We're building a crop monitoring robot for tomato growers: a self-driving trolley with a robot arm and a camera that photographs the trusses so we can predict harvest dates. We're a small start-up and want first units working with growers this season, then about 20 a year. It's a premium machine. We'll learn a lot from the first ones, so we want to repair everything on our own bench and get at the raw joint data, arm included.

In the rows it runs on the heating pipes: 48.6 mm outside, 520 mm centre to centre. Their tops are about 50 mm above the concrete where a row begins and somewhat higher further in, and a U-bend lying on the floor joins them there. Between rows it drives itself over the headland, following magnetic tape, on slopes up to 5%. We need 40 m/min in a row and ten hours on a charge from our 24 V docks. Keep it within 1.25 m long, 1.05 m wide and 1.3 m high with the arm folded, and under 220 kg.

Trusses hide behind leaves, so the lens must look from any direction, anywhere from 0.8 to 1.3 m above the path and up to 0.4 m either side of its centre. The arm should carry 6 kg, because other tools will follow; they bolt to an ISO 9409-1-50-4-M6 face. It must notice when it bumps a stem or a hand. It's warm, humid and dripping in there, so IP54. People work in the same rows: it has to stop by itself before it reaches someone, with a SIL 2 stop function and stop buttons within reach at both ends.

# The design

**What the rows ask for**

I size for 191 kg: about 185 kg of robot and 6 kg of tool. On a 5% slope with 3% rolling resistance, the floor asks for 191 × 9.81 × 0.08 = 150 N. The worst arm case is 6 kg held out level. The worst travel case is a stop at full speed on wet pipe.

**From concrete to pipe without a lift**

The trolley needs rollers on the pipes and wheels on the floor. Lowering one set by an actuator adds a mechanism that can jam at the mouth of a row. I put both on one axle instead. The rail roller has a 100 mm tread and the floor wheel beside it is 200 mm, so the tread runs 50 mm above the concrete, at the height of the pipe tops. Further in, the pipes rise and the floor wheels hang free. The wheel's inner face stands 12 mm outside the pipe. The rollers' 130 mm flanges run between the pipes and guide the trolley.

Each side has its own drive, so the trolley steers on the floor by speed difference. A steered axle would need its own motor and linkage. Two swivel casters sit in front, outside the pipes. The front rail axle idles.

**Drive and axles**

Each 200 W gearmotor turns its axle through 15:1 and a 12-to-16-tooth chain, 20:1 in all. That gives 0.64 × 20 × 0.86 = 11 Nm at the axle, or 2 × 11 / 0.1 = 220 N on the floor against the 150 N needed. On the smaller rollers it is 440 N. At 150 rpm a roller covers π × 0.1 × 150 = 47 m/min.

With about 700 N on a floor wheel, centred 176 mm outside its outer bearing, the 25.4 mm C45 axle sees 700 × 176 / 1609 = 77 MPa. At the keyway's end it is 700 × 130 × 2 / 1609 = 113 MPa with the notch, against over 200 for that steel in rotation.

**Keeping it upright**

The batteries lie low between the inner rails. Reaching sideways, even the whole arm and tool (about 25 kg) placed 0.9 m out pull only 25 × 0.64 = 16 kg·m over the pipe. The trolley holds 166 × 0.26 = 43 kg·m against that. Backwards, the wheelbase on the pipes is only 419 mm, so two tail rollers hang 5 mm above the pipes and catch a tilt.

The frame is folded and welded S235: 3 mm side members, 180 mm deep, and 4.8 mm inner rails. A 9.5 mm floor plate carries batteries and drive bearings. A 15 mm pedestal plate takes the arm, faced after welding so that the arm stands true.

**An arm that folds over the deck**

A mast with a pan-tilt head covers the heights, but it can't move the lens 0.4 m sideways and look back behind a leaf. Six axes can. A bought arm would be quicker, but its joints are usually sealed, and we want to repair them and read them. So I build the arm.

The shoulder axis is 717 mm above the floor. The furthest lens position is then √(583² + 400²) = 707 mm away. Links of 388 and 355 mm plus a 96 mm wrist offset give 839 mm. Folded, with the upper arm 20° from upright, the elbow tops out at 717 + 365 + 54 = 1,136 mm.

**One joint layout, two sizes**

Planetary gears with 5 arcminutes of play would let the camera wander 1.2 mm at 839 mm for each joint. Strain wave gears avoid most of that and leave the centre open for wires. Three large joints carry the arm and three small ones form the wrist, so there are two sets of spares.

- Large: 1.2 Nm × 120 × 0.75 = 108 Nm rated, peak limited to 160 Nm.
- Small: 0.28 Nm × 100 × 0.75 = 21 Nm rated, peak limited to 37 Nm.

At full reach the tool asks 6 × 9.81 × 0.84 = 49 Nm of the shoulder, and I estimate 57 Nm for the arm itself. That makes 106 Nm, which leaves almost nothing. On that estimate the shoulder holds the load there but lifts it on peak torque. The large brake holds 2 × 120 = 240 Nm through the gear.

Each output flange has eight milled spokes, four of them with strain gauges. They measure joint torque directly, so a bump shows up without guessing at gear friction from motor current.

Links plug into sockets and are held by radial screws. In a large socket, 12 screws × 2.5 kN × 0.15 × 0.047 m = 210 Nm by friction, above the 160 Nm peak. A dowel sets the angle, an O-ring seals the rim, and a silicone band covers the screw heads.

**Wires and water**

48 V and CAN run from board to board through the centre tubes of the first five joints, with plugs and a spare turn of wire at the links. The last tube carries the tool's supply and button wires. The camera's data lead runs outside, because its 5 mm do not fit beside the 3.9 mm bundle of power and CAN in a 7.9 mm bore. Lip seals, cap gaskets and O-rings close the arm. Most of the electronics sit under a polished 304 housing that sheds drips but is open below, with filter fans at the rear.

**Processes for 20 a year**

Sheet parts are laser cut and folded, which needs no tooling and lets us change a hole between batches. Arm housings and tubes are sand cast in A356: the branching hollow shapes would waste most of a milled block, and patterns are affordable at 60 housings of a size each year. Castings get walls of 4 to 4.5 mm and stock on the machined bores. Drive parts are round so that they can be turned, with their close seats cut together. The six caps are printed in PA12. Motors, gears, bearings, brakes, encoders and control units are bought.

**Stopping for people**

A laser scanner behind each end member watches the path. At 0.785 m/s, a 0.1 s delay uses 79 mm. In a field of 600 mm the rest would need 0.785² / (2 × 0.52) = 0.59 m/s². If the drive rollers carry half the weight, that takes a friction of 0.12, with nothing left for the scanner's own error. So at row speed the field is 1,000 mm long. Less 100 mm for that error and the 79 mm, it asks for 0.785² / (2 × 0.82) = 0.38 m/s², or a friction of 0.08. Wet pipe must still prove that; if the longest stop measured there plus the error comes to more, the field is set to it. Up to 0.5 m/s, 600 mm is enough: it asks for 0.5² / (2 × 0.45) = 0.28 m/s², or 0.77 down a 5% slope. The front scanner is never muted while the trolley drives forward. Two contactors in series drop on any stop, and all brakes close. A rear contact edge takes over at docking speed.

Stop buttons sit on the control box, the pendant and the rear panel, but only 0.3 to 0.5 m above the floor, where a standing person has to stoop for them. So each end also has one on a post, 0.8 m up. It faces upward, so that leaves brushing past don't press it. The post is a 25.4 mm stainless tube with a plate welded to each end. A shove of 100 N at the button bends it with 100 × 534 / 670 = 80 MPa; 304 yields at about 210. Both posts stand on the far side member, clear of the housing's panels, and the controller keeps the arm off them.

Outside the rows the arm stays folded. Whoever teaches it holds the enabling switch on the pendant, and the arm then moves at 250 mm/s at most.

**Energy**

Two 12.8 V, 120 Ah batteries in series give 2 × 12.8 × 120 × 0.8 = 2,460 Wh usable, or 245 W for ten hours. I expect about 200 W on average.

**Building and repairing it**

1. Weld and coat the frame, then fit axles, drives and sensors.
2. Clamp in the batteries; bolt down the pedestal and the loaded shelves.
3. Close the housing and fit the control box and the stop posts.
4. Build and wire each joint drive on the bench, then slide it into its housing from the front.
5. Plug the arm together from the base outward.

A joint comes out the same way without breaking glued seats. A red lever on each gearmotor frees its brake, so a dead trolley can be pushed.

**Check against the brief**

- Pipes: met for gauge and size, with about 8 mm of play at each flange.
- U-bend: missed as drawn. Chain cases and sensors clear the floor by 56 mm, but the roller flanges hang to 35 mm and must roll over the bend. Crossing it square, they climb at acos(75.7 / 89.3) = 32°, which takes a friction of 0.6; wet steel gives less. Smaller flanges or ramps for the floor wheels must be worked out first.
- 40 m/min: met, 47.
- 5% slope: met, 220 N against 150 N.
- Length: met, about 1,090 mm with the casters turned forward.
- Width: met, about 940 mm with the casters turned outward.
- Folded height: met, about 1,140 mm.
- Under 220 kg: about 185 kg estimated; to be weighed.
- Lens positions: the reach is enough. Looking back at the robot from the furthest corner puts the wrist √((707 + 61)² + 128²) = 779 mm away, of 839 mm. Whether every direction is free of deck, stop posts and arm lower down is to be tested.
- 6 kg: not shown with its weight 839 mm out, with about 2% in hand on estimated link masses; to be weighed and tested. The wrist can push the tool face out to 743 + √(96² + 86²) = 872 mm, where nothing is left, so a tool with its weight in front of the face must work closer in until the large joints get a stronger motor.
- Tool face: met.
- Noticing a bump: torque sensing in all six joints; the threshold is to be tested.
- Ten hours: to be tested against the 245 W limit. Electronics, fans and open arm brakes already take 171 W; travel, arm motors and losses must be added up.
- Tape: met on a level floor, with two guide sensors 56 mm up that read to 60. Missed at the foot of a 5% slope, which adds 0.05 × 219 × 372 / 591 = 7 mm: they need a longer range.
- 24 V docks: to be tested. The charging contacts sit 45 mm inside the face of the rear contact edge, so the dock's own contacts must reach over it. The docks' drawing and voltage must be asked for.
- IP54: missed for the housing, which is open downward into the frame, so that spray from below can reach the power electronics. To be tested for the arm and the control box. Not shown for gearmotors, the frame's sensors except the scanners, camera, radio and pendant, which must be ordered with that rating or covered.
- Stopping before a person: missed for the arm, whose space no sensor watches, so it stops only on touch. For the trolley, the safety controller is SIL 2; the whole chain's failure rate is to be worked out (under 10⁻⁶ an hour), and the chain and the distance on wet pipe are to be tested.
- Stop buttons at both ends: met, 0.8 m above the floor on a post at each end, besides the lower ones.
- Bench repair and joint data: met for the joints, except that a glued stator or rotor is replaced together with its housing or shaft. That stays open until such sets are agreed as spares or the parts are clamped.
- Cost: not costed.
- First units this season: not shown; lead times for castings and gears must be asked for.

Two more hazards need a change. The front has no contact edge and relies on its scanner and two distance sensors: add an edge there. The loose camera lead can snag: clip it along the arm.

**What comes next**

The model that follows has none of the changes named above yet, nor the two below, which hold up its release:

1. Add a longer field that stops the arm before anyone on the path comes within its reach. The field's length needs the arm's stopping time, and the arm's speed needs a test that a touch through the leaves does no harm.
2. Put the units on both shelves and the key switch's bare studs into closed IP54 cases with cable glands. Room for the cases is tight under the deck and round the key switch, so check that they fit, and work out how they shed their heat.

design.py (build123d, millimetres) builds the pieces and their assembly, and ends with product, the parts list, where each made piece names the folder of its shop programs. Its other words: bodies: what moves as one, the first standing still; joins: how the copies of a body hold; joints: a tree, each at 0 in the pose drawn; couples: gears, screws, belts and cables; rolls: how it runs on the floor; cables: drawn only; order: each copy with the way it comes from, and how far; show: about six seconds of the product at work; along: threaded on before the wire is fixed; yearly: how many are made in a year; spec: the ratings, loads, sizes and flows of such a product; drives: what moves each axis; tools: tool points with their payload. Part 1 of 5:

FILE: design.py
"""Greenhouse pipe-rail crop monitoring robot: trolley, stainless housing, six-axis arm and camera.

x runs along the rails from the trolley's front face to the rear, y across from the centre line, z up from the floor.
Members of frame and housing share that origin. A joint's pieces share the joint's: z along its axis from the housing's
front face to the cap, x toward the neck.
"""

import functools
import math
from collections import defaultdict
from dataclasses import dataclass

from build123d import *


# ---------------------------------------------------------------- stock and fits
T_PANEL, T_SHELF, T_FRAME, T_RAIL, T_PLATE, T_FLOOR = 1.52, 1.9, 3.04, 4.76, 6.35, 9.53
PANEL_BEND, BOX_BEND = 2, 3  # inside radii; the thicker sheets are bent at their own thickness
FIT, SOCKET_PLAY, PRESS = 0.04, 0.08, 0.01  # play of a pilot in its seat and of a link in its socket; interference of a ball bearing
CLOSE_FIT, HUB_PRESS = 0.02, 0.03  # play of the flexspline's pilot and of a bearing ring that slides; interference of a hub or the output encoder's ring
LEAD_IN = 0.5
EDGE_BREAK, FINGER = 0.3, 12  # cut edges that a hand meets are brushed off by this much, in holes too from a finger's width
DRILL_POINT = 118
PITCH = {2.5: 0.45, 3: 0.5, 4: 0.7, 5: 0.8, 6: 1, 8: 1.25, 10: 1.5}
TAP_DRILL = {2.5: 2.05, 3: 2.5, 4: 3.3, 5: 4.2, 6: 5, 8: 6.8, 10: 8.5}
CLEARANCE = {2.5: 2.9, 3: 3.4, 4: 4.5, 5: 5.5, 6: 6.6, 8: 9, 10: 11}
CLINCH = {4: (5.4, 7.9, 2), 5: (6.4, 8.7, 2), 6: (8.7, 11, 4)}  # shank, body, height

# ---------------------------------------------------------------- frame
LENGTH, HALF_WIDTH, FRAME_TOP = 1000, 390, 260
SKIRT_Z, LIP_Z, BAY_Y = 80, 236, 250  # side member: lower edge, edge of its lip, inner edge of its top
CASTER_NOTCH_X, TAIL_NOTCH_X, TAIL_Z = 140, 942, 132
FRONT_LIP, REAR_LIP = 25, 80
CROSS_X, CROSS_Z = (143, 260), 230
RAIL_Y, RAIL_Z, RAIL_NOSE_Z = 170, 128, 226  # inner rails, between which the batteries stand
FLOOR_X = (292, 772)
PAD_SIZE, PAD_BEARING_Y = (160, 72), 347
CASTER_TOP = 163  # upper face of the caster plates
CASTER_PLATE, CASTER_HOLES = (118, 108), (82, 72)
FRONT_CASTER = (T_FRAME + CASTER_PLATE[0] / 2, 388)
TAIL_PLATE_L, TAIL_PLATE_Z, TAIL_HOLES, TAIL_ROLLER = 76, 160, (50, 105), (80, 70)
TAIL_LIFT = 5  # the tail rollers stand this far over the pipes: they catch a tilt on the rails, and touch neither a ramp nor a return bend
CASTER_WHEEL, CASTER_TRAIL, CASTER_TURNS = (100, 36), 32, {"near": -90, "far": 70}
CASTER_CUP, CASTER_SEAL = 33, 5  # heights of the swivel bearing's cup, and of the seal under it
GUSSET = [(0, 0), (46, 0), (46, 28), (30, 56), (28, 84), (0, 84)]
HANGER_Y, HANGER_Z, HANGER_FOOT = (98, 178), 142, 48
EYE_Y, EYE_Z, EYE_SCREWS = 258, 206, 66  # obstacle sensors
SCANNER, SCANNER_FOOT, SCANNER_HOLES, SCANNER_Z = (80, 95), (110, 4), (94, 60), 176  # width and height; its mounting plate; hung from this height it scans under both end members
FRONT_SCANNER, REAR_SCANNER = (97, -185), (60, 105)  # distance from its end member, and y
PIPE_SENSOR_X, PIPE_SENSOR_BOLTS, PIPE_SENSOR_Z = 383, (101, 134), 84
REAR_PIPE_SENSOR_X = 895  # over the far pipe, ahead of the drive rollers when it backs
LEADING_SENSOR_X, PIPE_HANGER_W, PIPE_HANGER_Y = 94, 32, 285  # over the near pipe, ahead of the front rollers
PIPE_SENSOR_TIP, FLOOR_SENSOR_TIP = 56, 120
GUIDE, GUIDE_X, GUIDE_Z, GUIDE_SCREWS = (30, 165, 25), (295, 766), 56, 60  # sensors for the magnetic tape on the headland
SKIRT_BOLT = (933, 100)
SPARE_HOLES = [(485, 116), (509, 116)]
LEAD_HOLE, TIE_HOLE = (198, -282), (25, -272)
CHARGER_Z, CHARGER_SCREWS = 205, 110
EDGE, EDGE_Z, EDGE_SCREWS_Y, EDGE_LEAD_Y = (70, 670, 34), 149, (-260, -90, 90, 260), 326  # the safety edge across the rear
EDGE_STROKE = 40  # it ends 5 ahead of the charging contacts; a stop from docking speed takes 28
STOP_POSTS_AT, STOP_POST = ((45, 359), (975, 359)), (25.4, 1.6, 455)  # on the far side member, clear of the housing's panels; diameter, wall and length
STOP_PLATE, STOP_SCREWS, STOP_LEAD_HOLE = (44, 48), (30, 34), 10  # the plate at both ends of a post

# ---------------------------------------------------------------- running gear
GAUGE = 520  # heating pipes of 48.6
AXLE_Z, FRONT_AXLE_X, DRIVE_AXLE_X = 100, 266, 685
AXLE_D = 25.4
FRONT_AXLE_Y, STUB_Y, AXLE_CHAMFER = 368, (26, 340), 1
KEY_W, KEY_H, KEY_SUNK, HUB_KEYWAY = 6.35, 6.35, 3.58, 15.6  # ANSI B17.1: the 1/4 inch square key of a 1 inch shaft
FRONT_KEY_Y, DRIVE_KEY_Y = (212, 262), (188, 334)
ROLLER_Y = GAUGE / 2 - 51  # inner end of a roller's hub
ROLLER_TREAD, ROLLER_FLANGE, ROLLER_HUB, ROLLER_RECESS = 100, 130, 50, 84
ROLLER_SPIGOT_L, ROLLER_HUB_L, ROLLER_FLANGE_L, ROLLER_BORE_L, ROLLER_L = 4, 15, 25, 53, 87
SPACER_D, SPACER_WALL = 44.45, 1.6
WHEEL_D, WHEEL_W, WHEEL_RIM = 200, 44, 176
PILLOW_H, PILLOW_BOLTS, PILLOW_FOOT, PILLOW_Y = 36.5, 105, 15, (50, 142)  # UCP205-16
CHAIN_PITCH, CHAIN_LINKS, CHAIN_ROLLER, TOOTH_W = 12.7, 40, 8.51, 7.2  # ISO 606 08B-1
MOTOR_TEETH, AXLE_TEETH, SPROCKET_Y = 12, 16, 189
MOTOR_X, MOTOR_Z, MOTOR_HOLES, MOTOR_SHAFT, MOTOR_SLOT = 827, 184, 73.5, 20, 8
BRAKE_LEVER_Y, BRAKE_LEVER_L, BRAKE_LEVER_DROP = 30, 130, 35  # the hand releases end under the rear member
GUARD_X, GUARD_L, GUARD_FLANGE, GUARD_Y, GUARD_Z, GUARD_SCREWS = 767, 198, (120, 30), 215, 152, (96, 232)
PAN_X, PAN_LOW, PAN_Y, PAN_TAB, PAN_SLOPE = (634, 870), 58, (182, 212), 19, 34  # the case round the chain passes over a return bend of the pipes
CHEEK_PLAY, CHEEK_LAP, CHEEK_TOP = 2, 4, 244  # round axle and hub, behind the guard, and under the pedestal's bolt

# ---------------------------------------------------------------- housing
HOUSING_X = (225, 950)
HOUSING_SIDE = [(332, FRAME_TOP), (332, 400), (270, 522), (270, 602)]  # half width and height at each fold
DECK_Z, FLANGE, SCREW_IN = 580, 24, 14  # deck, width of the panels' flanges, screw line from their outer face
EDGE_SCREWS = [(0, 71), (0, 126), (1, 68), (2, 16), (2, 51)]  # face of the side, and distance up that face
DECK_SCREWS_X, DECK_SCREWS_Y = (327, 587.5, 848), (-210, 210)
FOOT_SCREWS_Y = (-220, -40, 40, 220)
SIDE_HOLES_X, SIDE_HOLES_Z = (407, 768), 545
WINDOW_Y, WINDOW_Z, WINDOW_SIZE = 15, 504, (196, 44)
BOX_LEADS_Z, BOX_LEADS_HOLE, KEY_SWITCH_Z, REAR_STOP_AT = 350, 40, 500, (-228, 480)
FAN_Y, FAN_Z, FAN_HOLES = 120, 480, 105  # 120 mm fans
SIDE_PLATE, SIDE_PLATE_X, FRONT_PLATE, FRONT_PLATE_Z, T_SIGN = (350, 92), 576, (280, 58), 565, 1
ARM_X = sum(HOUSING_X) / 2
PEDESTAL_L, PEDESTAL_Y, PEDESTAL_FOOT_Y, PEDESTAL_BOLTS = 200, 178, 240, (140, 214)
PEDESTAL_PLATE_T, WEB_Z, WEB_X = 15, 400, 84
SHELF_X, SHELF_L, SHELF_FOOT_Y, SHELF_SCREWS = (372, 804), 220, 208, (180, 196)
FRONT_SHELF_Z, REAR_SHELF_Z, HAND_HOLE, HAND_HOLE_Z = 420, 392, (110, 56), 376  # the front shelf clears the battery's boots, which are reached through its legs
BATTERY, BATTERY_PLAY, BATTERY_BAY_X, TIE_ROD_L = (173, 330, 215), 5, 488.5, 240  # BCI group 31, with its play all round
BATTERY_POST, LUG_Z, BOOT = (18, 25), 15, (28, 28, 26)  # a post with its lug and bolt, 240 over all; its boot: diameter, height, reach of the spout
BATTERY_X = [BATTERY_BAY_X + k * (BATTERY[0] + BATTERY_PLAY) / 2 for k in (-1, 1)]
BATTERY_RODS = [BATTERY_BAY_X + k * (BATTERY[0] + 1.5 * BATTERY_PLAY + 3) for k in (-1, 1)]
BATTERY_PAD, BATTERY_PADS = (20, 4), (70, 294)  # rubber feet
PACKING, PACKING_T, PACKING_Z, ROD_SLEEVE = (100, 40), 7, 215, (18, 210)  # foam and hose that take up the play
CONTROLLER_EARS, T_EAR = (140, 324), 2  # the arm controller is screwed down from above, and comes out sideways

# ---------------------------------------------------------------- control box
BOX_X, BOX_Y, BOX_TOP = (CROSS_X[0], 224), 290, 452
BOX_WINDOW_Y, BOX_WINDOW_Z, BOX_WINDOW = 142, 361, (132, 68)
BOX_SCREWS = [(176, y) for y in (-198, -86, 86, 198)]
END_SCREWS_Y, END_SCREWS_APART, END_WINDOW = 268, 98, (52, 150)
STOP_AT, BUTTON_HOLE = (236, 324), 22.5  # IEC 60947-5-1
LAMP_AT, LAMP_SCREWS, MAST_AT = (184, 192), 44, (193, -233)
BOX_TAPE, WINDOW_TAPE, LAMP_GASKET = (8, 1.5), (6, 3.5), (1.2, 1)  # foam tapes, width and thickness, squeezed by a third; the beacon's gasket, free and fitted
MAT_AT, MAT_SIZE, T_MAT, PENDANT_AT = (182, -28), (52, 350), 1, (172, -88)
RADIO_AT, RADIO, RADIO_SCREWS = (114, -262), (38, 114, 93), (-12, -44)

# ---------------------------------------------------------------- arm
BASE_D, BASE_H, BASE_FOOT, BASE_WAIST, BASE_BORE = 156, 76, 6, 48, 86
BASE_BOLTS, BASE_FLOOR, BASE_POCKET, BASE_POCKET_R, BASE_CLOCK = 132, 10, 56, 8.5, 75
UPPER_ARM, FOREARM, UPPER_TUBE, FORE_TUBE, TUBE_WALL = 388, 355, 79, 67, 4.5
TOOL_H, TOOL_PILOT, TOOL_BOLTS, TOOL_TOP = 40, 31.5, 50, 12  # ISO 9409-1-50-4-M6
TOOL_PLUG_Z, TOOL_BUTTON_AT, TOOL_PLUG_AT = 23, 74, 150
BRACKET, BRACKET_H, BRACKET_WALL, BRACKET_TOP = 60, 17, 6, 48
CAMERA, CAMERA_SCREWS, LENS = (58, 48, 43), 30, (23, 32)
POSE = (230, -20, 49, 119, -90, 180)
GAP = 1  # between a housing's front face and the link that it drives
SEAL_CORD, SEAL_RECESS = 1.5, (2.3, 2.1)  # the O-ring in a socket's rim; its recess: wider than the socket by, and deep
SPOKES, FOIL = 8, 0.3  # the torque sensor's flexures, and the thickness of its gauges' carrier
STACK_START, KEEPER_ANGLES = 15, (90, 270)  # the first tie bolt; the two screws that hold output bearing and gear case together on the bench
PILOT = 1.5  # height of the pilots between gear case, circular spline, motor housing and end cover
MOTOR_RING, OUTPUT_RING = (1.5, 3), (4.4, 5.9)  # faces of the optical and of the magnetic encoder ring, behind the brake
BOARD_POST, STANDOFF, BOARD_T, GASKET_T, GASKET_FITTED = 8, 6, 1.6, 2, 1.4
SHAFT_NOSE, BRAKE_ROOM, BRAKE_PILOT = 3, 4, 1  # the motor shaft in front of the wave generator; end cover to the back of the brake disc's room; height of the boss that centres the brake
BRAKE_FLANGE, BRAKE_PLATE = 1.5, 2  # the brake's steel counter plate: at its rim, and up to its friction face
SPRING_ROOM, SPRING_BITE = 1, 0.3  # the wave spring behind the rear motor bearing
FLANGE_PILOT, TUBE_STEP, TUBE_BEARING_W, OPENING_L = 5, 0.4, 4, 12
BUS_DROP, PLUG_PAD = 10.5, 0.6  # the wires leave a bus plug this far from the neck's axis; the tape under the plug, where it is thinnest
GAP_PAD, GAP_PAD_AT = (12, 12), (23.5, 13)  # under a large board's half bridges
POST_ANGLES, HEAD_ANGLES, STEADY_ANGLES = (68, -68, 180), (124, -124), (152, -152)


@dataclass(frozen=True)
class JointSize:
    """Diameters, and heights along the joint's axis."""

    name: str
    barrel: float
    taper_z: float
    rear: float
    rear_z: float
    face: float
    face_z: float
    face_shift: float
    wall: float
    neck: float
    neck_z: float
    reach: float
    band_seat: float
    socket: float
    socket_h: float
    socket_screw: tuple
    socket_pin: tuple
    mouth: float
    seal: tuple
    dish: float
    spokes: tuple
    ring_z: tuple
    ring_bore: float
    race: float
    mount: tuple
    out_bolts: tuple
    cup_bolts: tuple
    stack_bolts: tuple
    case_z: float
    collar_z: float
    gear: float
    gear_bore: float
    cup_boss: tuple
    cup_clamp: float
    spline_z: tuple
    ratio: int
    bearing: tuple
    stator: tuple
    shaft_bore: float
    shaft_end: float
    rotor_bore: float
    flat: float
    circlip: tuple
    spring_t: float
    brake: tuple
    posts: float
    tube: float
    tube_stock: tuple
    tube_bearing: tuple
    board: float
    lead: float
    plug: tuple
    bus_bend: float
    bus_wire: float
    bundle: float
    coil: tuple
    torque: tuple

    bearing_z = property(lambda s: s.spline_z[1] + 3)
    stator_z = property(lambda s: s.bearing_z + s.bearing[3] + 1)
    motor_end = property(lambda s: s.stator_z + s.stator[2] + 2)
    cover_end = property(lambda s: s.motor_end - PILOT + s.bearing[3] + SPRING_ROOM)
    brake_end = property(lambda s: s.cover_end + s.brake[1])
    board_z = property(lambda s: s.brake_end + BOARD_POST)
    post_z = property(lambda s: s.board_z + BOARD_T + STANDOFF)
    stub = property(lambda s: s.bearing[1] - 1)
    opening = property(lambda s: s.rear - 9)
    encoder = property(lambda s: s.stub + 10)
    cup_z = property(lambda s: s.ring_z[2] + s.cup_boss[1])
    hub = property(lambda s: s.stub + 5)
    hub_z = property(lambda s: s.cover_end + BRAKE_ROOM)
    tube_bearing_z = property(lambda s: s.brake_end + MOTOR_RING[1] - TUBE_BEARING_W)
    plug_z = property(lambda s: s.neck_z - BUS_DROP + s.bus_bend + 0.5)


LARGE = JointSize(
    name="Large", barrel=108, taper_z=76, rear=95, rear_z=116, face=78, face_z=138, face_shift=4, wall=4.5,
    neck=106, neck_z=60, reach=67, band_seat=103, socket=94, socket_h=12,
    socket_screw=(4, 10, 12), socket_pin=(6, 10, 7),  # thread, length, count; diameter, length, place under the rim
    mouth=100, seal=(90, 1.5, 6.5), dish=82,  # lip seal: its track and its two faces
    spokes=(62, 81, 8, 2.5, 15),  # of the torque sensor: inner and outer circle, width, root radius, angle of the first
    ring_z=(6, 11.5, 22), ring_bore=20, race=62,  # output bearing: inner ring's face, outer ring's face, back
    mount=(92, 12, 4, 25), out_bolts=(50, 6, 6, 16), cup_bolts=(32, 8, 6, 20), stack_bolts=(75, 12, 4, 65),  # circle, count, thread, length
    case_z=27, collar_z=40, gear=85, gear_bore=65, cup_boss=(44, 5), cup_clamp=3, spline_z=(46, 56), ratio=120,  # size 25 strain wave set
    bearing=("6805", 25, 37, 7, 29), stator=(68, 42, 26), shaft_bore=16.5, shaft_end=19, rotor_bore=28, flat=1.5,
    brake=(69, 13), posts=63, board=74, lead=2.6, plug=(10, 16, 25), bus_bend=8, torque=(108, 160),
    bus_wire=1.8, bundle=6.3, coil=(26, 9.5),  # 18 AWG; over all wires in the centre tube; the spare turn in a socket: half its width, place under the rim
    tube=15, tube_stock=(15.875, 1.5), tube_bearing=("6702", 21),  # centre tube as ground; its stock and wall; its rear bearing
    circlip=(22.9, 1.3, 1.2, 29),  # DIN 471: groove, its width, thickness, outside
    spring_t=0.6,  # strip of the wave spring
)
SMALL = JointSize(
    name="Small", barrel=78, taper_z=48, rear=56, rear_z=85, face=50, face_z=93, face_shift=0, wall=4,
    neck=77, neck_z=45, reach=50, band_seat=74, socket=66, socket_h=10,
    socket_screw=(3, 8, 6), socket_pin=(4, 8, 6),
    mouth=72, seal=(64, 1, 4.5), dish=56, spokes=(42, 54.5, 2, 1.7, 45),
    ring_z=(4, 8, 15), ring_bore=13, race=42,
    mount=(66, 6, 3, 20), out_bolts=(32, 4, 4, 12), cup_bolts=(20, 6, 4, 12), stack_bolts=(54, 6, 3, 45),
    case_z=19, collar_z=29, gear=60, gear_bore=45, cup_boss=(27, 2.5), cup_clamp=1.5, spline_z=(27, 33), ratio=100,  # size 17 short cup
    bearing=("6802", 15, 24, 5, 18), stator=(48, 28, 14), shaft_bore=10.8, shaft_end=12.5, rotor_bore=17, flat=0.7,
    brake=(46, 8.5), posts=38, board=46, lead=1.7, plug=(8, 11, 20), bus_bend=5.5, torque=(21, 37),
    bus_wire=1.5, bundle=3.9, coil=(18, 7.5),  # 20 AWG
    tube=10, tube_stock=(11.112, 1.6), tube_bearing=("6700", 15),
    circlip=(13.4, 1.1, 1, 17.6), spring_t=0.3,
)
STEADY_Z, STEADY_PAD = 38, (-22, 44)  # the two screws on a wrist housing's back; their pad's edge and height
ELBOW_FRONT, ELBOW_END, ELBOW_BORE = LARGE.neck_z - LARGE.reach, 132, LARGE.barrel - 2 * LARGE.wall

# What stands on the shelves: length, width, height, and place on the shelf
FRONT_UNITS = {"Arm controller": ((210, 300, 140), (-26, 0))}
REAR_UNITS = {
    "Arm supply": ((200, 84, 60), (0, 120)),
    "Vision computer": ((104, 110, 70), (-52, 12)),
    "Wheel driver": ((90, 120, 45), (56, 10)),
    "Contactor A": ((50, 52, 70), (-83, -82)),
    "Contactor B": ((50, 52, 70), (-83, -138)),
    "Main fuse": ((22, 90, 34), (-44, -112)),
    "Minus bar": ((22, 100, 30), (-19, -112)),
    "Tap fuses": ((22, 100, 40), (6, -112)),
    "Charge diode": ((22, 90, 30), (31, -112)),
    "Network switch": ((28, 100, 56), (59, -112)),
    "Computer supply": ((32, 100, 40), (92, -112)),
}


# ================================================================ features
class R(float):
    """Marks a corner of an outline as rounded; a plain third number chamfers it."""


UP, DOWN, FORWARD, BACK, NEAR, FAR = (0, 0, 1), (0, 0, -1), (-1, 0, 0), (1, 0, 0), (0, -1, 0), (0, 1, 0)
STANDING = (Align.CENTER, Align.CENTER, Align.MIN)


def polar(r, angle):
    return r * math.cos(math.radians(angle)), r * math.sin(math.radians(angle))


def circle_of(d, count, start=0):
    return [polar(d / 2, start + k * 360 / count) for k in range(count)]


def corners(x, y, at=(0, 0)):
    return [(at[0] + i * x / 2, at[1] + j * y / 2) for i in (-1, 1) for j in (-1, 1)]


def outline(points, plane=Plane.XY):
    """A sketch through (u, v), (u, v, chamfer) and (u, v, R(radius))."""
    with BuildSketch(plane) as sketch:
        Polygon(*[p[:2] for p in points], align=None)
        for u, v, *corner in points:
            if corner:
                vertex = sketch.vertices().sort_by_distance((u, v, 0))[0]
                (fillet if isinstance(corner[0], R) else chamfer)(vertex, float(corner[0]))
    return sketch.sketch


def turned(points, mode=Mode.ADD, plane=Plane.XZ):
    """Revolves a half section of (radius, height) about the plane's second axis."""
    revolve(outline(points, plane), Axis(plane.origin, plane.y_dir), mode=mode)


def ring(outer, inner, z0, z1, mode=Mode.ADD):
    turned([(inner / 2, z0), (outer / 2, z0), (outer / 2, z1), (inner / 2, z1)], mode)


def peg(at, along, d, length, mode=Mode.ADD):
    with Locations(Plane(at, z_dir=along)):
        Cylinder(d / 2, length, align=STANDING, mode=mode)


def block(x, y, z, mode=Mode.ADD):
    with Locations((sum(x) / 2, sum(y) / 2, sum(z) / 2)):
        Box(abs(x[1] - x[0]), abs(y[1] - y[0]), abs(z[1] - z[0]), mode=mode)


def patches(plane, spots, size, radius=0):
    """A sketch of equal rectangles."""
    with BuildSketch(plane) as sketch:
        with Locations(*spots):
            if radius >= min(size) / 2:
                SlotOverall(max(size), min(size), rotation=90 * (size[1] > size[0]))
            elif radius:
                RectangleRounded(*size, radius)
            else:
                Rectangle(*size)
    return sketch.sketch


def hexagon(across_flats, z):
    with BuildSketch(Plane.XY.offset(z)) as sketch:
        RegularPolygon(across_flats / 2, 6, major_radius=False)
    return sketch.sketch


def inset(points, by):
    """The open line that runs so far to the right of the given one."""
    ways = [(Vector(*b) - Vector(*a)).normalized() for a, b in zip(points, points[1:])]
    rights = [Vector(w.Y, -w.X) for w in ways]
    moved = [Vector(*p) + (a + b) * (by / (1 + a.dot(b))) for p, a, b in zip(points, [rights[0], *rights], [*rights, rights[-1]])]
    return [(p.X, p.Y) for p in moved]


def folded(points, t, radius, plane):
    """The section of a folded sheet. The points are the corners of one face; the metal lies to their right."""
    back = inset(points, t)
    turns_right = [(b[0] - a[0]) * (c[1] - b[1]) < (b[1] - a[1]) * (c[0] - b[0]) for a, b, c in zip(points, points[1:], points[2:])]
    near = [(*p, R(radius + t * right)) for p, right in zip(points[1:], turns_right)]
    far = [(*p, R(radius + t * (not right))) for p, right in zip(back[1:], turns_right)]
    return outline([points[0], *near, points[-1], back[-1], *far[::-1], back[0]], plane)


def flange(a, b, out, toward, t, radius, width):
    """Folds a square flange from the edge a-b of a sheet's outer face: out leaves the sheet, toward is the way it folds."""
    plane = Plane(a, x_dir=out, z_dir=Vector(out).cross(Vector(toward)))
    edge = Vector(b) - Vector(a)
    extrude(folded([(radius + t, width), (radius + t, 0), (-1, 0)], t, radius, plane), edge.length, dir=edge)


@dataclass(frozen=True)
class Drilling:
    """A hole: depth is that of the full diameter; tap and thread its thread and how deep; seat a counterbore's diameter and depth."""

    at: tuple
    along: tuple
    d: float
    depth: float
    tap: float = 0
    thread: float = 0
    sink: float = 0
    seat: tuple = ()
    reamed: bool = False


def plain(spots, along, d, depth, **more):
    return [Drilling(tuple(at), tuple(along), d, depth, **more) for at in spots]


def tapped(spots, along, size, thread, through=False):
    """A through thread runs three pitches past its wall; a blind one is drilled three pitches deeper."""
    thread += 3 * PITCH[size] * through
    return plain(spots, along, TAP_DRILL[size], thread + (2 if through else 3) * PITCH[size], tap=size, thread=thread)


def level(spots, z):
    return [(x, y, z) for x, y in spots]


def drill(holes):
    kinds = defaultdict(list)
    for h in holes:
        kinds[h.d, h.depth, h.tap, h.thread, h.sink, h.seat].append(Plane(h.at, z_dir=h.along))
    for (d, depth, tap, thread, sink, seat), planes in kinds.items():
        wide, deep = (tap, thread) if tap else seat or (d, 0)
        mouth = [(sink / 2, 0), (d / 2, (sink - d) / 2)] if sink else [(wide / 2, 0), (wide / 2, deep), (d / 2, deep)] if deep else [(d / 2, 0)]
        with BuildPart(mode=Mode.PRIVATE) as cutter:
            turned([(0, 0), *mouth, (d / 2, depth), (0, depth + d / 2 / math.tan(math.radians(DRILL_POINT / 2)))])
        with Locations(*planes):
            add(cutter.part, mode=Mode.SUBTRACT)


def pierce(spots, along, d, t):
    """Round holes through a sheet."""
    with Locations(*[Plane(at, z_dir=along) for at in spots]):
        Cylinder(d / 2, 2 * t + 1, mode=Mode.SUBTRACT)


def break_edges(sheet, t, size, holes_from=FINGER, welded=()):
    """Chamfers a sheet's outline and windows on both faces. Smaller holes than holes_from, the narrow reliefs between flanges and the welded faces stay square."""
    through = lambda edge: abs(edge.length - t) < 0.001
    is_cut = lambda face: any(map(through, face.edges())) and face.area < t * face.outer_wire().length / 2
    small_hole = lambda face: any(edge.is_closed and round(2 * edge.radius, 3) < holes_from for edge in face.edges())
    relief = lambda face: all(edge.geom_type == GeomType.LINE and edge.length < FINGER for edge in face.edges())
    if size:
        rims = [face for face in sheet.faces() if is_cut(face) and not (small_hole(face) or relief(face) or face in welded)]
        chamfer([edge for face in rims for edge in face.edges() if not through(edge)], size)


# ================================================================ frame: S235, welded, then powder coated
CASTER_SEAT = CASTER_TOP - T_PLATE
FLOOR_Z = AXLE_Z + PILLOW_H
FRONT_EYE_HOLES = [(0, side * EYE_Y + k * EYE_SCREWS / 2, EYE_Z) for side in (-1, 1) for k in (-1, 1)]
EDGE_HOLES = [(LENGTH - T_FRAME, y, EDGE_Z) for y in EDGE_SCREWS_Y]
RADIO_HOLES = [(RADIO_AT[0], RADIO_AT[1] + y) for y in RADIO_SCREWS]
FRONT_FEET, REAR_FEET = [[(x, y) for y in FOOT_SCREWS_Y] for x in (HOUSING_X[0] + SCREW_IN, HOUSING_X[1] - SCREW_IN)]
CHARGER_HOLES = [(LENGTH - T_FRAME, side * CHARGER_SCREWS / 2, CHARGER_Z) for side in (-1, 1)]
SHELF_FEET = corners(SHELF_SCREWS[0], 2 * SHELF_SCREWS[1])
STOP_FEET = [spot for post_at in STOP_POSTS_AT for spot in corners(*STOP_SCREWS, post_at)]
PEDESTAL_FEET = corners(PEDESTAL_BOLTS[0], 2 * PEDESTAL_BOLTS[1])
PILLOW_SPOTS = [(DRIVE_AXLE_X + k * PILLOW_BOLTS / 2, side * y) for side in (-1, 1) for y in PILLOW_Y for k in (-1, 1)]
FLOOR_HOLES = tapped(level(PILLOW_SPOTS, FLOOR_Z), UP, 10, T_FLOOR, True) + tapped([(x, 0, FLOOR_Z) for x in BATTERY_RODS], UP, 6, T_FLOOR, True)
PAD_HOLES = tapped([(k * PILLOW_BOLTS / 2, 0, 0) for k in (-1, 1)], UP, 10, T_FLOOR, True)
TAIL_X, TAIL_PLATE_HOLES = LENGTH - T_FRAME - TAIL_PLATE_L / 2, tapped(level(corners(*TAIL_HOLES), 0), UP, 8, T_FLOOR, True)
GUIDE_HOLES = [(0, k * GUIDE_SCREWS / 2, GUIDE_Z + GUIDE[2] / 2) for k in (-1, 1)]
PAN_SCREWS_X, BOX_FLOOR_D = (PAN_X[0] - PAN_TAB + 7, PAN_X[1] + PAN_TAB - 7), 40
FLOOR_SENSOR_AT = (CROSS_X[0] + T_FRAME + HANGER_FOOT - 20, sum(HANGER_Y) / 2)


def rail_holes(side):
    shelves = tapped([(x + dx, y, FRAME_TOP) for x in SHELF_X for dx, y in SHELF_FEET if y * side > 0], DOWN, 5, T_RAIL, True)
    return shelves + tapped([(x, side * sum(PAN_Y) / 2, FRAME_TOP) for x in PAN_SCREWS_X], DOWN, 4, T_RAIL, True)


@functools.cache
def make_near_side_member(edge_break=EDGE_BREAK):
    with BuildPart() as member:
        section = [(-HALF_WIDTH, SKIRT_Z), (-HALF_WIDTH, FRAME_TOP), (-BAY_Y, FRAME_TOP), (-BAY_Y, LIP_Z)]
        extrude(folded(section, T_FRAME, T_FRAME, Plane.YZ.offset(T_FRAME)), LENGTH - 2 * T_FRAME, dir=BACK)
        block((0, CASTER_NOTCH_X), (-HALF_WIDTH - 1, 0), (0, CASTER_TOP), Mode.SUBTRACT)
        block((TAIL_NOTCH_X, LENGTH), (-HALF_WIDTH - 1, 0), (0, TAIL_Z), Mode.SUBTRACT)
        pierce([(FRONT_AXLE_X, -HALF_WIDTH, AXLE_Z)], FAR, 27, T_FRAME)
        pierce([(x, -HALF_WIDTH, z) for x, z in [SKIRT_BOLT, *[(PIPE_SENSOR_X, z) for z in PIPE_SENSOR_BOLTS]]], FAR, CLEARANCE[6], T_FRAME)
        pierce([(x, -HALF_WIDTH, z) for x, z in SPARE_HOLES], FAR, 5, T_FRAME)
        pierce(level(RADIO_HOLES, FRAME_TOP), DOWN, CLEARANCE[4], T_FRAME)
        pierce(level([TIE_HOLE], FRAME_TOP), DOWN, 7, T_FRAME)
        pierce(level([LEAD_HOLE], FRAME_TOP), DOWN, 24, T_FRAME)
        break_edges(member, T_FRAME, edge_break, holes_from=0)  # its spare holes lie open too
    return member.part


def make_far_side_member(edge_break=EDGE_BREAK):
    with BuildPart() as member:
        add(make_near_side_member(edge_break))
        mirror(about=Plane.XZ, mode=Mode.REPLACE)
        pierce([(REAR_PIPE_SENSOR_X, HALF_WIDTH, z) for z in PIPE_SENSOR_BOLTS], NEAR, CLEARANCE[6], T_FRAME)
        pierce(level(STOP_FEET, FRAME_TOP), DOWN, CLINCH[5][0], T_FRAME)
        pierce(level(STOP_POSTS_AT, FRAME_TOP), DOWN, STOP_LEAD_HOLE, T_FRAME)
    return member.part


def end_member(x, inward, bottom, lip):
    """A web across the frame's end, with a lip between the side members."""
    bend, lip_y = 2 * T_FRAME, BAY_Y - 0.5
    half = [(HALF_WIDTH, bottom), (HALF_WIDTH, FRAME_TOP, R(bend)), (lip_y + 3.5, FRAME_TOP), (lip_y + 3.5, FRAME_TOP - bend - 3), (lip_y, FRAME_TOP - bend - 3), (lip_y, FRAME_TOP - bend)]
    extrude(outline(half + [(-p[0], *p[1:]) for p in half[::-1]], Plane.YZ.offset(x)), T_FRAME, dir=inward)
    flange((x, -lip_y, FRAME_TOP - bend), (x, lip_y, FRAME_TOP - bend), UP, inward, T_FRAME, T_FRAME, lip)


def make_front_member(edge_break=EDGE_BREAK):
    with BuildPart() as member:
        end_member(0, BACK, CASTER_SEAT, FRONT_LIP)
        pierce([(0, side * EYE_Y, EYE_Z) for side in (-1, 1)], BACK, 15, T_FRAME)
        pierce(FRONT_EYE_HOLES, BACK, CLEARANCE[3], T_FRAME)
        break_edges(member, T_FRAME, edge_break)
    return member.part


def make_rear_member(edge_break=EDGE_BREAK):
    with BuildPart() as member:
        end_member(LENGTH, FORWARD, TAIL_Z, REAR_LIP)
        pierce(level(REAR_FEET, FRAME_TOP), DOWN, CLINCH[5][0], T_FRAME)
        pierce(CHARGER_HOLES, BACK, CLINCH[5][0], T_FRAME)
        pierce([(LENGTH, 0, CHARGER_Z)], BACK, 24, T_FRAME)
        pierce(EDGE_HOLES, BACK, CLEARANCE[5], T_FRAME)
        pierce([(LENGTH, EDGE_LEAD_Y, EDGE_Z)], BACK, 10, T_FRAME)
        break_edges(member, T_FRAME, edge_break)
    return member.part


def make_cross_member(edge_break=EDGE_BREAK):
    with BuildPart() as member:
        section = [(CROSS_X[0], CROSS_Z), (CROSS_X[0], FRAME_TOP), (CROSS_X[1], FRAME_TOP), (CROSS_X[1], CROSS_Z)]
        extrude(folded(section, T_FRAME, T_FRAME, Plane.XZ), BAY_Y, both=True)
        pierce(level(BOX_SCREWS, FRAME_TOP), DOWN, CLEARANCE[5], T_FRAME)
        pierce(level(FRONT_FEET, FRAME_TOP), DOWN, CLINCH[5][0], T_FRAME)
        pierce([(BOX_SCREWS[0][0], 0, FRAME_TOP)], DOWN, BOX_FLOOR_D, T_FRAME)
        break_edges(member, T_FRAME, edge_break)
    return member.part


@functools.cache
def make_near_rail(edge_break=EDGE_BREAK):
    with BuildPart() as rail:
        section = [(-BAY_Y, FRAME_TOP), (-RAIL_Y, FRAME_TOP), (-RAIL_Y, RAIL_Z)]
        extrude(folded(section, T_RAIL, T_RAIL, Plane.YZ.offset(CROSS_X[1])), LENGTH - T_FRAME - CROSS_X[1], dir=BACK)
        block((LENGTH - REAR_LIP, LENGTH), (-BAY_Y - 1, 0), (FRAME_TOP - 3 * T_RAIL, FRAME_TOP + 1), Mode.SUBTRACT)
        block((0, FLOOR_X[0] - 4), (-BAY_Y, 0), (0, RAIL_NOSE_Z), Mode.SUBTRACT)
        block((LENGTH - REAR_LIP, LENGTH), (-BAY_Y, 0), (0, TAIL_Z + 8), Mode.SUBTRACT)
        web = Plane.XZ.offset(RAIL_Y)
        extrude(patches(web, corners(MOTOR_HOLES, MOTOR_HOLES, (MOTOR_X, MOTOR_Z)), (CLEARANCE[8] + MOTOR_SLOT, CLEARANCE[8]), 9), T_RAIL, mode=Mode.SUBTRACT)
        extrude(patches(web, [(MOTOR_X, MOTOR_Z)], (41 + MOTOR_SLOT, 41), 41), T_RAIL, mode=Mode.SUBTRACT)
        block((MOTOR_X - 13, MOTOR_X + 13), (-BAY_Y, 0), (0, MOTOR_Z), Mode.SUBTRACT)
        pierce([(ARM_X + x, y, FRAME_TOP) for x, y in PEDESTAL_FEET if y < 0], DOWN, CLEARANCE[8], T_RAIL)
        pierce([(GUARD_X + k * GUARD_SCREWS[0] / 2, -GUARD_SCREWS[1], FRAME_TOP) for k in (-1, 1)], DOWN, CLEARANCE[5], T_RAIL)
        break_edges(rail, T_RAIL, edge_break, welded=rail.faces().group_by(Axis.Y)[0])  # the seam along the side member stays tight
        drill(rail_holes(-1))
    return rail.part


def make_far_rail(edge_break=EDGE_BREAK):
    with BuildPart() as rail:
        add(make_near_rail(edge_break))
        mirror(about=Plane.XZ, mode=Mode.REPLACE)
    return rail.part


def make_floor_plate(edge_break=EDGE_BREAK):  # carries the batteries and the drive axles' pillow blocks
    with BuildPart() as plate:
        block(FLOOR_X, (-RAIL_Y, RAIL_Y), (FLOOR_Z, FLOOR_Z + T_FLOOR))
        extrude(patches(Plane.XY.offset(FLOOR_Z), [(BATTERY_X[0], 0), (BATTERY_X[1] - 15, 0)], (105, 260), 20), T_FLOOR, mode=Mode.SUBTRACT)
        break_edges(plate, T_FLOOR, edge_break)
        drill(FLOOR_HOLES)
    return plate.part


def make_bearing_pad():
    to_web = HALF_WIDTH - T_FRAME - PAD_BEARING_Y
    with BuildPart() as pad:
        x, y = PAD_SIZE[0] / 2, to_web - PAD_SIZE[1]
        extrude(outline([(-x, y, R(10)), (x, y, R(10)), (x, to_web), (-x, to_web)]), T_FLOOR, dir=UP)
        drill(PAD_HOLES)
    return pad.part


def make_caster_plate():
    with BuildPart() as plate:
        extrude(patches(Plane.XY, [(0, 0)], CASTER_PLATE, 6), T_PLATE)
        pierce(level(corners(*CASTER_HOLES), 0), UP, CLEARANCE[8], T_PLATE)
    return plate.part


def make_tail_plate():  # carries a tail roller, between a rail and a side member
    with BuildPart() as plate:
        block((-TAIL_PLATE_L / 2, TAIL_PLATE_L / 2), (RAIL_Y + T_RAIL - GAUGE / 2, HALF_WIDTH - T_FRAME - GAUGE / 2), (0, T_FLOOR))
        drill(TAIL_PLATE_HOLES)
    return plate.part


def make_guide_hanger():
    y = GUIDE_SCREWS / 2 + 10
    with BuildPart() as hanger:
        extrude(outline([(-y, FLOOR_Z), (-y, GUIDE_Z + 2, R(6)), (y, GUIDE_Z + 2, R(6)), (y, FLOOR_Z)], Plane.YZ), T_FRAME, dir=BACK)
        pierce(GUIDE_HOLES, BACK, CLEARANCE[4], T_FRAME)
    return hanger.part


def make_gusset():
    with BuildPart() as gusset:
        extrude(outline([(*p, R(10)) if 1 < k < 5 else p for k, p in enumerate(GUSSET)], Plane.XZ), T_RAIL / 2, both=True)
    return gusset.part


def make_sensor_hanger():
    x = CROSS_X[0] + T_FRAME
    with BuildPart() as hanger:
        section = [(x + HANGER_FOOT, HANGER_Z), (x, HANGER_Z), (x, FRAME_TOP - 3 * T_FRAME)]
        extrude(folded(section, T_FRAME, T_FRAME, Plane.XZ.offset(-HANGER_Y[0])), HANGER_Y[1] - HANGER_Y[0], dir=FAR)
        pierce([(*FLOOR_SENSOR_AT, HANGER_Z)], UP, 18.5, T_FRAME)
    return hanger.part


def make_sensor_bracket():  # holds an inductive sensor over a pipe
    y = T_FRAME - HALF_WIDTH
    with BuildPart() as bracket:
        section = [(20 - GAUGE / 2, PIPE_SENSOR_Z), (y, PIPE_SENSOR_Z), (y, PIPE_SENSOR_BOLTS[1] + 14)]
        extrude(folded(section, T_FRAME, T_FRAME, Plane.YZ), 18, both=True)
        pierce([(0, y, z) for z in PIPE_SENSOR_BOLTS], FAR, CLEARANCE[6], T_FRAME)
        pierce([(0, -GAUGE / 2, PIPE_SENSOR_Z)], UP, 18.5, T_FRAME)
    return bracket.part


def make_pipe_hanger():  # welded under the near side member's top, it holds the leading sensor over the pipe
    with BuildPart() as hanger:
        section = [(20 - GAUGE / 2, PIPE_SENSOR_Z), (-PIPE_HANGER_Y, PIPE_SENSOR_Z), (-PIPE_HANGER_Y, FRAME_TOP - T_FRAME)]
        extrude(folded(section, T_FRAME, T_FRAME, Plane.YZ), PIPE_HANGER_W / 2, both=True)
        pierce([(0, -GAUGE / 2, PIPE_SENSOR_Z)], UP, 18.5, T_FRAME)
    return hanger.part


def scanner_shelf(reach):
    """The scanner hangs under it, round the origin; its edge at -x is welded to an end member."""
    x, y = SCANNER_FOOT[0] / 2, SCANNER[0] / 2
    with BuildPart() as plate:
        extrude(outline([(-reach, -y), (x, -y, R(6)), (x, y, R(6)), (-reach, y)]), T_FRAME, dir=UP)
        pierce(level(corners(*SCANNER_HOLES), 0), UP, CLINCH[5][0], T_FRAME)
    return plate.part


def make_front_scanner_shelf():
    return scanner_shelf(FRONT_SCANNER[0])


def make_rear_scanner_shelf():
    return scanner_shelf(REAR_SCANNER[0])


def make_chain_guard():
    top, (length, width) = FRAME_TOP - T_RAIL, GUARD_FLANGE
    fold = top - PANEL_BEND - T_SHELF
    with BuildPart() as guard:
        block((-GUARD_L / 2, GUARD_L / 2), (GUARD_Y, GUARD_Y + T_SHELF), (GUARD_Z, fold))
        flange((-length / 2, GUARD_Y, fold), (length / 2, GUARD_Y, fold), UP, FAR, T_SHELF, PANEL_BEND, width)
        pierce([(k * GUARD_SCREWS[0] / 2, GUARD_SCREWS[1], top) for k in (-1, 1)], DOWN, CLINCH[5][0], T_SHELF)
    return guard.part


def pan_section():
    (front, rear), top, low = PAN_X, FRAME_TOP - T_RAIL, DRIVE_AXLE_X + 27
    rise = math.tan(math.radians(PAN_SLOPE)) * (rear - low)
    return [(front - PAN_TAB, top), (front, top), (front, PAN_LOW + 30), (front + 30, PAN_LOW), (low, PAN_LOW), (rear, PAN_LOW + rise), (rear, top), (rear + PAN_TAB, top)]


def make_chain_pan():  # covers the chain from the front, from below and from behind
    with BuildPart() as pan:
        extrude(folded(pan_section(), T_SHELF, PANEL_BEND, Plane.XZ), (PAN_Y[1] - PAN_Y[0]) / 2, both=True)
        pierce([(x, 0, FRAME_TOP - T_RAIL) for x in PAN_SCREWS_X], DOWN, CLEARANCE[4], T_SHELF)
    return pan.part


def cheek(slot, front_top, rear_top):
    """A side of the chain pan; its slot, open upward, lets the pan come off downward past the axle."""
    front, *bottom = inset(pan_section(), T_SHELF)[2:5]
    rear = bottom[1][0] + (rear_top - bottom[1][1]) / math.tan(math.radians(PAN_SLOPE))
    bends = [(*p, R(PANEL_BEND + T_SHELF)) for p in (front, *bottom)]
    with BuildPart() as side:
        edge = [(rear, rear_top, R(3)), (DRIVE_AXLE_X, rear_top), (DRIVE_AXLE_X, front_top), (front[0], front_top), *bends]
        extrude(outline(edge, Plane.XZ), T_SHELF / 2, both=True)
        extrude(patches(Plane.XZ, [(DRIVE_AXLE_X, FRAME_TOP)], (slot, slot + 2 * (FRAME_TOP - AXLE_Z)), slot), T_SHELF, both=True, mode=Mode.SUBTRACT)
    return side.part


def make_inner_cheek():
    return cheek(math.ceil(AXLE_D) + 2 * CHEEK_PLAY, RAIL_Z + 2 * CHEEK_LAP, RAIL_Z + CHEEK_LAP)


def make_outer_cheek():
    return cheek(ROLLER_HUB + 2 * CHEEK_PLAY, CHEEK_TOP, GUARD_Z + CHEEK_LAP)


def make_battery_bar():
    half = (BATTERY_RODS[1] - BATTERY_RODS[0]) / 2
    with BuildPart() as bar:
        extrude(folded([(20, 18), (20, 0), (-20, 0), (-20, 18)], T_FRAME, T_FRAME, Plane.YZ), half + 14, both=True)
        pierce([(k * half, 0, 0) for k in (-1, 1)], UP, CLEARANCE[6], T_FRAME)
    return bar.part


# ================================================================ running gear
HUB_BORE = AXLE_D + FIT
ROLLER_SET_SCREW = tapped([(ROLLER_HUB / 2, 0, (ROLLER_SPIGOT_L + ROLLER_HUB_L) / 2)], FORWARD, 6, ROLLER_HUB / 2 - HUB_KEYWAY, True)
STUB_END_HOLE = tapped([(0, 0, STUB_Y[1] - STUB_Y[0])], DOWN, 8, 20)
FRONT_KEYWAYS = [(side * sum(FRONT_KEY_Y) / 2, FRONT_KEY_Y[1] - FRONT_KEY_Y[0]) for side in (-1, 1)]  # middle, length
STUB_KEYWAYS = [(sum(DRIVE_KEY_Y) / 2 - STUB_Y[0], DRIVE_KEY_Y[1] - DRIVE_KEY_Y[0])]
ROLLER_SECTION = [
    (HUB_BORE / 2, 0, LEAD_IN), (SPACER_D / 2 - SPACER_WALL - 0.1, 0, LEAD_IN), (SPACER_D / 2 - SPACER_WALL - 0.1, ROLLER_SPIGOT_L),
    (ROLLER_HUB / 2, ROLLER_SPIGOT_L, LEAD_IN), (ROLLER_HUB / 2, ROLLER_HUB_L), (ROLLER_FLANGE / 2, ROLLER_HUB_L, 1),
    (ROLLER_FLANGE / 2, ROLLER_FLANGE_L - 4, R(2)), (ROLLER_TREAD / 2, ROLLER_FLANGE_L, R(4)), (ROLLER_TREAD / 2, ROLLER_L, 1),
    (ROLLER_RECESS / 2, ROLLER_L, 1), (ROLLER_RECESS / 2, ROLLER_BORE_L, R(3)), (HUB_BORE / 2, ROLLER_BORE_L, LEAD_IN),
]


def keyed_bore(z0, z1, d=HUB_BORE, width=KEY_W, top=HUB_KEYWAY):
    peg((0, 0, z0), UP, d, z1 - z0, Mode.SUBTRACT)
    block((0, top), (-width / 2, width / 2), (z0, z1), Mode.SUBTRACT)


def cut_keyways(keyways):
    for middle, length in keyways:
        extrude(patches(Plane.YZ.offset(AXLE_D / 2 - KEY_SUNK), [(0, middle)], (KEY_W, length), KEY_W), KEY_H, mode=Mode.SUBTRACT)


def make_rail_roller():
    with BuildPart() as roller:
        turned(ROLLER_SECTION)
        block((0, HUB_KEYWAY), (-KEY_W / 2, KEY_W / 2), (0, ROLLER_BORE_L), Mode.SUBTRACT)
        drill(ROLLER_SET_SCREW)
    return roller.part


def axle_section(z0, z1, chamfer=AXLE_CHAMFER):
    return [(0, z0), (AXLE_D / 2, z0, chamfer), (AXLE_D / 2, z1, chamfer), (0, z1)]


def make_front_axle():
    with BuildPart() as axle:
        turned(axle_section(-FRONT_AXLE_Y, FRONT_AXLE_Y, 0.4))
        cut_keyways(FRONT_KEYWAYS)
    return axle.part


def make_stub_axle():
    with BuildPart() as axle:
        turned(axle_section(0, STUB_Y[1] - STUB_Y[0]))
        cut_keyways(STUB_KEYWAYS)
        drill(STUB_END_HOLE)
    return axle.part


def make_spacer_tube():
    with BuildPart() as tube:
        ring(SPACER_D, SPACER_D - 2 * SPACER_WALL, 0.5 - ROLLER_Y - ROLLER_SPIGOT_L, ROLLER_Y + ROLLER_SPIGOT_L - 0.5)
    return tube.part


# ================================================================ pedestal and shelves
PEDESTAL_TOP = DECK_Z - PEDESTAL_PLATE_T
BASE_BOLT_SPOTS, BASE_DOWEL_SPOTS = circle_of(BASE_BOLTS, 4), circle_of(BASE_BOLTS, 2, 45)
PEDESTAL_BORE = 60
PEDESTAL_PLATE_HOLES = tapped(level(BASE_BOLT_SPOTS, PEDESTAL_PLATE_T), DOWN, 8, PEDESTAL_PLATE_T, True) + plain(level(BASE_DOWEL_SPOTS, PEDESTAL_PLATE_T), DOWN, 6, PEDESTAL_PLATE_T + 3, reamed=True)


def hat(half, top, foot):
    return [(-foot, FRAME_TOP), (-half, FRAME_TOP), (-half, top), (half, top), (half, FRAME_TOP), (foot, FRAME_TOP)]

def make_pedestal_bridge():
    with BuildPart() as bridge:
        inside = hat(PEDESTAL_Y - T_RAIL, PEDESTAL_TOP - T_RAIL, PEDESTAL_FOOT_Y)[::-1]
        extrude(folded(inside, T_RAIL, T_RAIL, Plane.YZ), PEDESTAL_L / 2, both=True)
        pierce(level(PEDESTAL_FEET, FRAME_TOP), UP, CLEARANCE[8], T_RAIL)
        pierce([(0, 0, PEDESTAL_TOP)], DOWN, PEDESTAL_BORE + 30, T_RAIL)
        pierce(level(circle_of(BASE_BOLTS, 4, BASE_CLOCK), PEDESTAL_TOP), DOWN, 11, T_RAIL)  # room for the bolts' tips
    return bridge.part


def make_pedestal_web():
    y, top = PEDESTAL_Y - T_RAIL, PEDESTAL_TOP - T_RAIL
    with BuildPart() as web:
        half = [(y - 70, top - 55, R(30)), (y - 25, WEB_Z), (y, WEB_Z), (y, top, 10)]
        extrude(outline(half + [(-p[0], *p[1:]) for p in half[::-1]], Plane.YZ), T_RAIL / 2, both=True)
    return web.part


def make_pedestal_plate():
    with BuildPart() as plate:
        ring(BASE_D, PEDESTAL_BORE, 0, PEDESTAL_PLATE_T)
        drill(PEDESTAL_PLATE_HOLES)
    return plate.part


def unit_screws(size):
    """Where a unit is screwed down: four corners under a large one, two under a small one."""
    return corners(size[0] - 70, size[1] - 30) if size[0] >= 200 else corners(size[0] - 20, size[1] - 20)[::3]


CONTROLLER_SCREWS = corners(*CONTROLLER_EARS, FRONT_UNITS["Arm controller"][1])
REAR_SCREWS = [(at[0] + x, at[1] + y) for size, at in REAR_UNITS.values() for x, y in unit_screws(size)]


def shelf(z, spots, d):
    inside = hat(PEDESTAL_Y - T_SHELF, z - T_SHELF, SHELF_FOOT_Y)[::-1]
    extrude(folded(inside, T_SHELF, PANEL_BEND, Plane.YZ), SHELF_L / 2, both=True)
    pierce(level(SHELF_FEET, FRAME_TOP), UP, CLEARANCE[5], T_SHELF)
    pierce(level(spots, z), DOWN, d, T_SHELF)


def make_front_shelf():
    with BuildPart() as part:
        shelf(FRONT_SHELF_Z, CONTROLLER_SCREWS, CLINCH[5][0])
        extrude(patches(Plane.XZ, [(BATTERY_X[0] - SHELF_X[0], HAND_HOLE_Z)], HAND_HOLE, 12), SHELF_FOOT_Y, both=True, mode=Mode.SUBTRACT)
    return part.part


def make_rear_shelf():
    with BuildPart() as part:
        shelf(REAR_SHELF_Z, REAR_SCREWS, CLEARANCE[4])
    return part.part


# ================================================================ housing: 304, polished
NEAR_SIDE = [(-y, z) for y, z in HOUSING_SIDE]
HOUSING_L = HOUSING_X[1] - HOUSING_X[0]
DECK_SCREW_Z = DECK_Z - SCREW_IN
RIM_Y = HOUSING_SIDE[-1][0]
FAN_SPOTS = [(y, z) for side in (-1, 1) for y, z in corners(FAN_HOLES, FAN_HOLES, (side * FAN_Y, FAN_Z))]


def on_side(face, up, x):
    """A point on the near side panel's outside, and the way into the housing there."""
    a, b = Vector(x, *NEAR_SIDE[face]), Vector(x, *NEAR_SIDE[face + 1])
    way = (b - a).normalized()
    return a + way * up, Vector(0, way.Z, -way.Y)


def make_side_panel(edge_break=EDGE_BREAK):
    with BuildPart() as panel:
        extrude(folded(NEAR_SIDE, T_PANEL, PANEL_BEND, Plane.YZ), HOUSING_L / 2, both=True)
        for face, up in EDGE_SCREWS:
            spots = [on_side(face, up, k * (HOUSING_L / 2 - SCREW_IN)) for k in (-1, 1)]
            pierce([at for at, _ in spots], spots[0][1], CLEARANCE[4], T_PANEL)
        pierce([(x - ARM_X, -RIM_Y, DECK_SCREW_Z) for x in DECK_SCREWS_X], FAR, CLEARANCE[4], T_PANEL)
        pierce([(x - ARM_X, -RIM_Y, SIDE_HOLES_Z) for x in SIDE_HOLES_X], FAR, 12, T_PANEL)
        break_edges(panel, T_PANEL, edge_break)
    return panel.part


def end_panel():
    """The blank face at x = 0, with flanges toward +x for the side panels and a foot."""
    bend = PANEL_BEND + T_PANEL
    edge = inset(NEAR_SIDE, T_PANEL + bend)
    edge[0] = (edge[0][0], FRAME_TOP + bend)
    extrude(outline(edge + [(-y, z) for y, z in edge[::-1]], Plane.YZ), T_PANEL, dir=BACK)
    flange((0, edge[0][0] + 4, edge[0][1]), (0, -edge[0][0] - 4, edge[0][1]), DOWN, BACK, T_PANEL, PANEL_BEND, FLANGE)
    for side in (1, -1):
        for k, (p, q) in enumerate(zip(edge, edge[1:])):
            a, b = Vector(0, side * p[0], p[1]), Vector(0, side * q[0], q[1])
            way = (b - a).normalized()
            flange(a + way * (7 if k == 2 else 2), b - way * (7 if k == 1 else 2), Vector(0, -way.Z, way.Y) * side, BACK, T_PANEL, PANEL_BEND, FLANGE)
        for face, up in EDGE_SCREWS:
            at, inward = on_side(face, up, SCREW_IN)
            at += inward * T_PANEL
            pierce([(at.X, side * at.Y, at.Z)], (0, side * inward.Y, inward.Z), CLINCH[4][0], T_PANEL)
    pierce([(SCREW_IN, y, FRAME_TOP) for y in FOOT_SCREWS_Y], UP, CLEARANCE[5], T_PANEL)
    pierce([(0, y, DECK_SCREW_Z) for y in DECK_SCREWS_Y], BACK, CLEARANCE[4], T_PANEL)


def make_front_panel(edge_break=EDGE_BREAK):
    with BuildPart() as panel:
        end_panel()
        extrude(patches(Plane.YZ, [(WINDOW_Y, WINDOW_Z)], WINDOW_SIZE, 12), T_PANEL, mode=Mode.SUBTRACT)
        pierce([(0, 0, BOX_LEADS_Z)], BACK, BOX_LEADS_HOLE, T_PANEL)
        break_edges(panel, T_PANEL, edge_break)
    return panel.part


def make_rear_panel(edge_break=EDGE_BREAK):
    with BuildPart() as panel:
        end_panel()
        for k in range(-5, 6):
            length = 2 * round(math.sqrt(56**2 - (9 * k) ** 2))
            extrude(patches(Plane.YZ, [(side * FAN_Y, FAN_Z + 9 * k) for side in (-1, 1)], (length, 5), 5), T_PANEL, mode=Mode.SUBTRACT)
        pierce([(0, y, z) for y, z in FAN_SPOTS], BACK, CLEARANCE[4], T_PANEL)
        pierce([(0, 0, KEY_SWITCH_Z), (0, -REAR_STOP_AT[0], REAR_STOP_AT[1])], BACK, BUTTON_HOLE, T_PANEL)
        break_edges(panel, T_PANEL, edge_break)
    return panel.part


DECK_HALF = (HOUSING_L / 2 - T_PANEL, RIM_Y - T_PANEL)
DECK_LEAD_HOLE, DECK_LEAD_D = (250, 215), 20.5  # for an M20 gland; like the deck's side seams and corners it lies outside the shelves
DECK_HOLE = BASE_D + 6  # for the seal round the arm's foot


def make_deck():
    bend = PANEL_BEND + T_PANEL
    x, y = DECK_HALF[0] - bend, DECK_HALF[1] - bend
    with BuildPart() as deck:
        block((-x, x), (-y, y), (-T_PANEL, 0))
        for k in (-1, 1):
            flange((k * x, 6 - y, 0), (k * x, y - 6, 0), (k, 0, 0), DOWN, T_PANEL, PANEL_BEND, FLANGE)
            flange((FLANGE - x, k * y, 0), (x - FLANGE, k * y, 0), (0, k, 0), DOWN, T_PANEL, PANEL_BEND, FLANGE)
            pierce([(k * DECK_HALF[0], at, -SCREW_IN) for at in DECK_SCREWS_Y], BACK, CLINCH[4][0], T_PANEL)
            pierce([(at - ARM_X, k * DECK_HALF[1], -SCREW_IN) for at in DECK_SCREWS_X], FAR, CLINCH[4][0], T_PANEL)
        pierce([(0, 0, 0)], DOWN, DECK_HOLE, T_PANEL)
        pierce([(*DECK_LEAD_HOLE, 0)], DOWN, DECK_LEAD_D, T_PANEL)
    return deck.part


def make_stop_post():  # the lead of its stop station runs down inside
    d, wall, length = STOP_POST
    with BuildPart() as post:
        ring(d, d - 2 * wall, 0, length)
    return post.part


def make_stop_plate():
    with BuildPart() as plate:
        extrude(patches(Plane.XY, [(0, 0)], STOP_PLATE, 4), T_PLATE)
        pierce(level(corners(*STOP_SCREWS), 0), UP, CLEARANCE[5], T_PLATE)
        pierce([(0, 0, 0)], UP, STOP_LEAD_HOLE, T_PLATE)
    return plate.part


def flat_piece(size, t, radius):
    with BuildPart() as piece:
        extrude(patches(Plane.XY, [(0, 0)], size, radius), t)
    return piece.part


def make_side_name_plate():
    return flat_piece(SIDE_PLATE, T_SIGN, 2)


def make_front_name_plate():
    return flat_piece(FRONT_PLATE, T_SIGN, 2)


# ================================================================ control box
BOX_MID_Z = (FRAME_TOP + BOX_TOP) / 2
LAMP_HOLES = [(LAMP_AT[0], LAMP_AT[1] + k * LAMP_SCREWS / 2) for k in (-1, 1)]
END_SCREWS = [(y, z) for y, z in corners(2 * END_SCREWS_Y, END_SCREWS_APART, (0, BOX_MID_Z))]
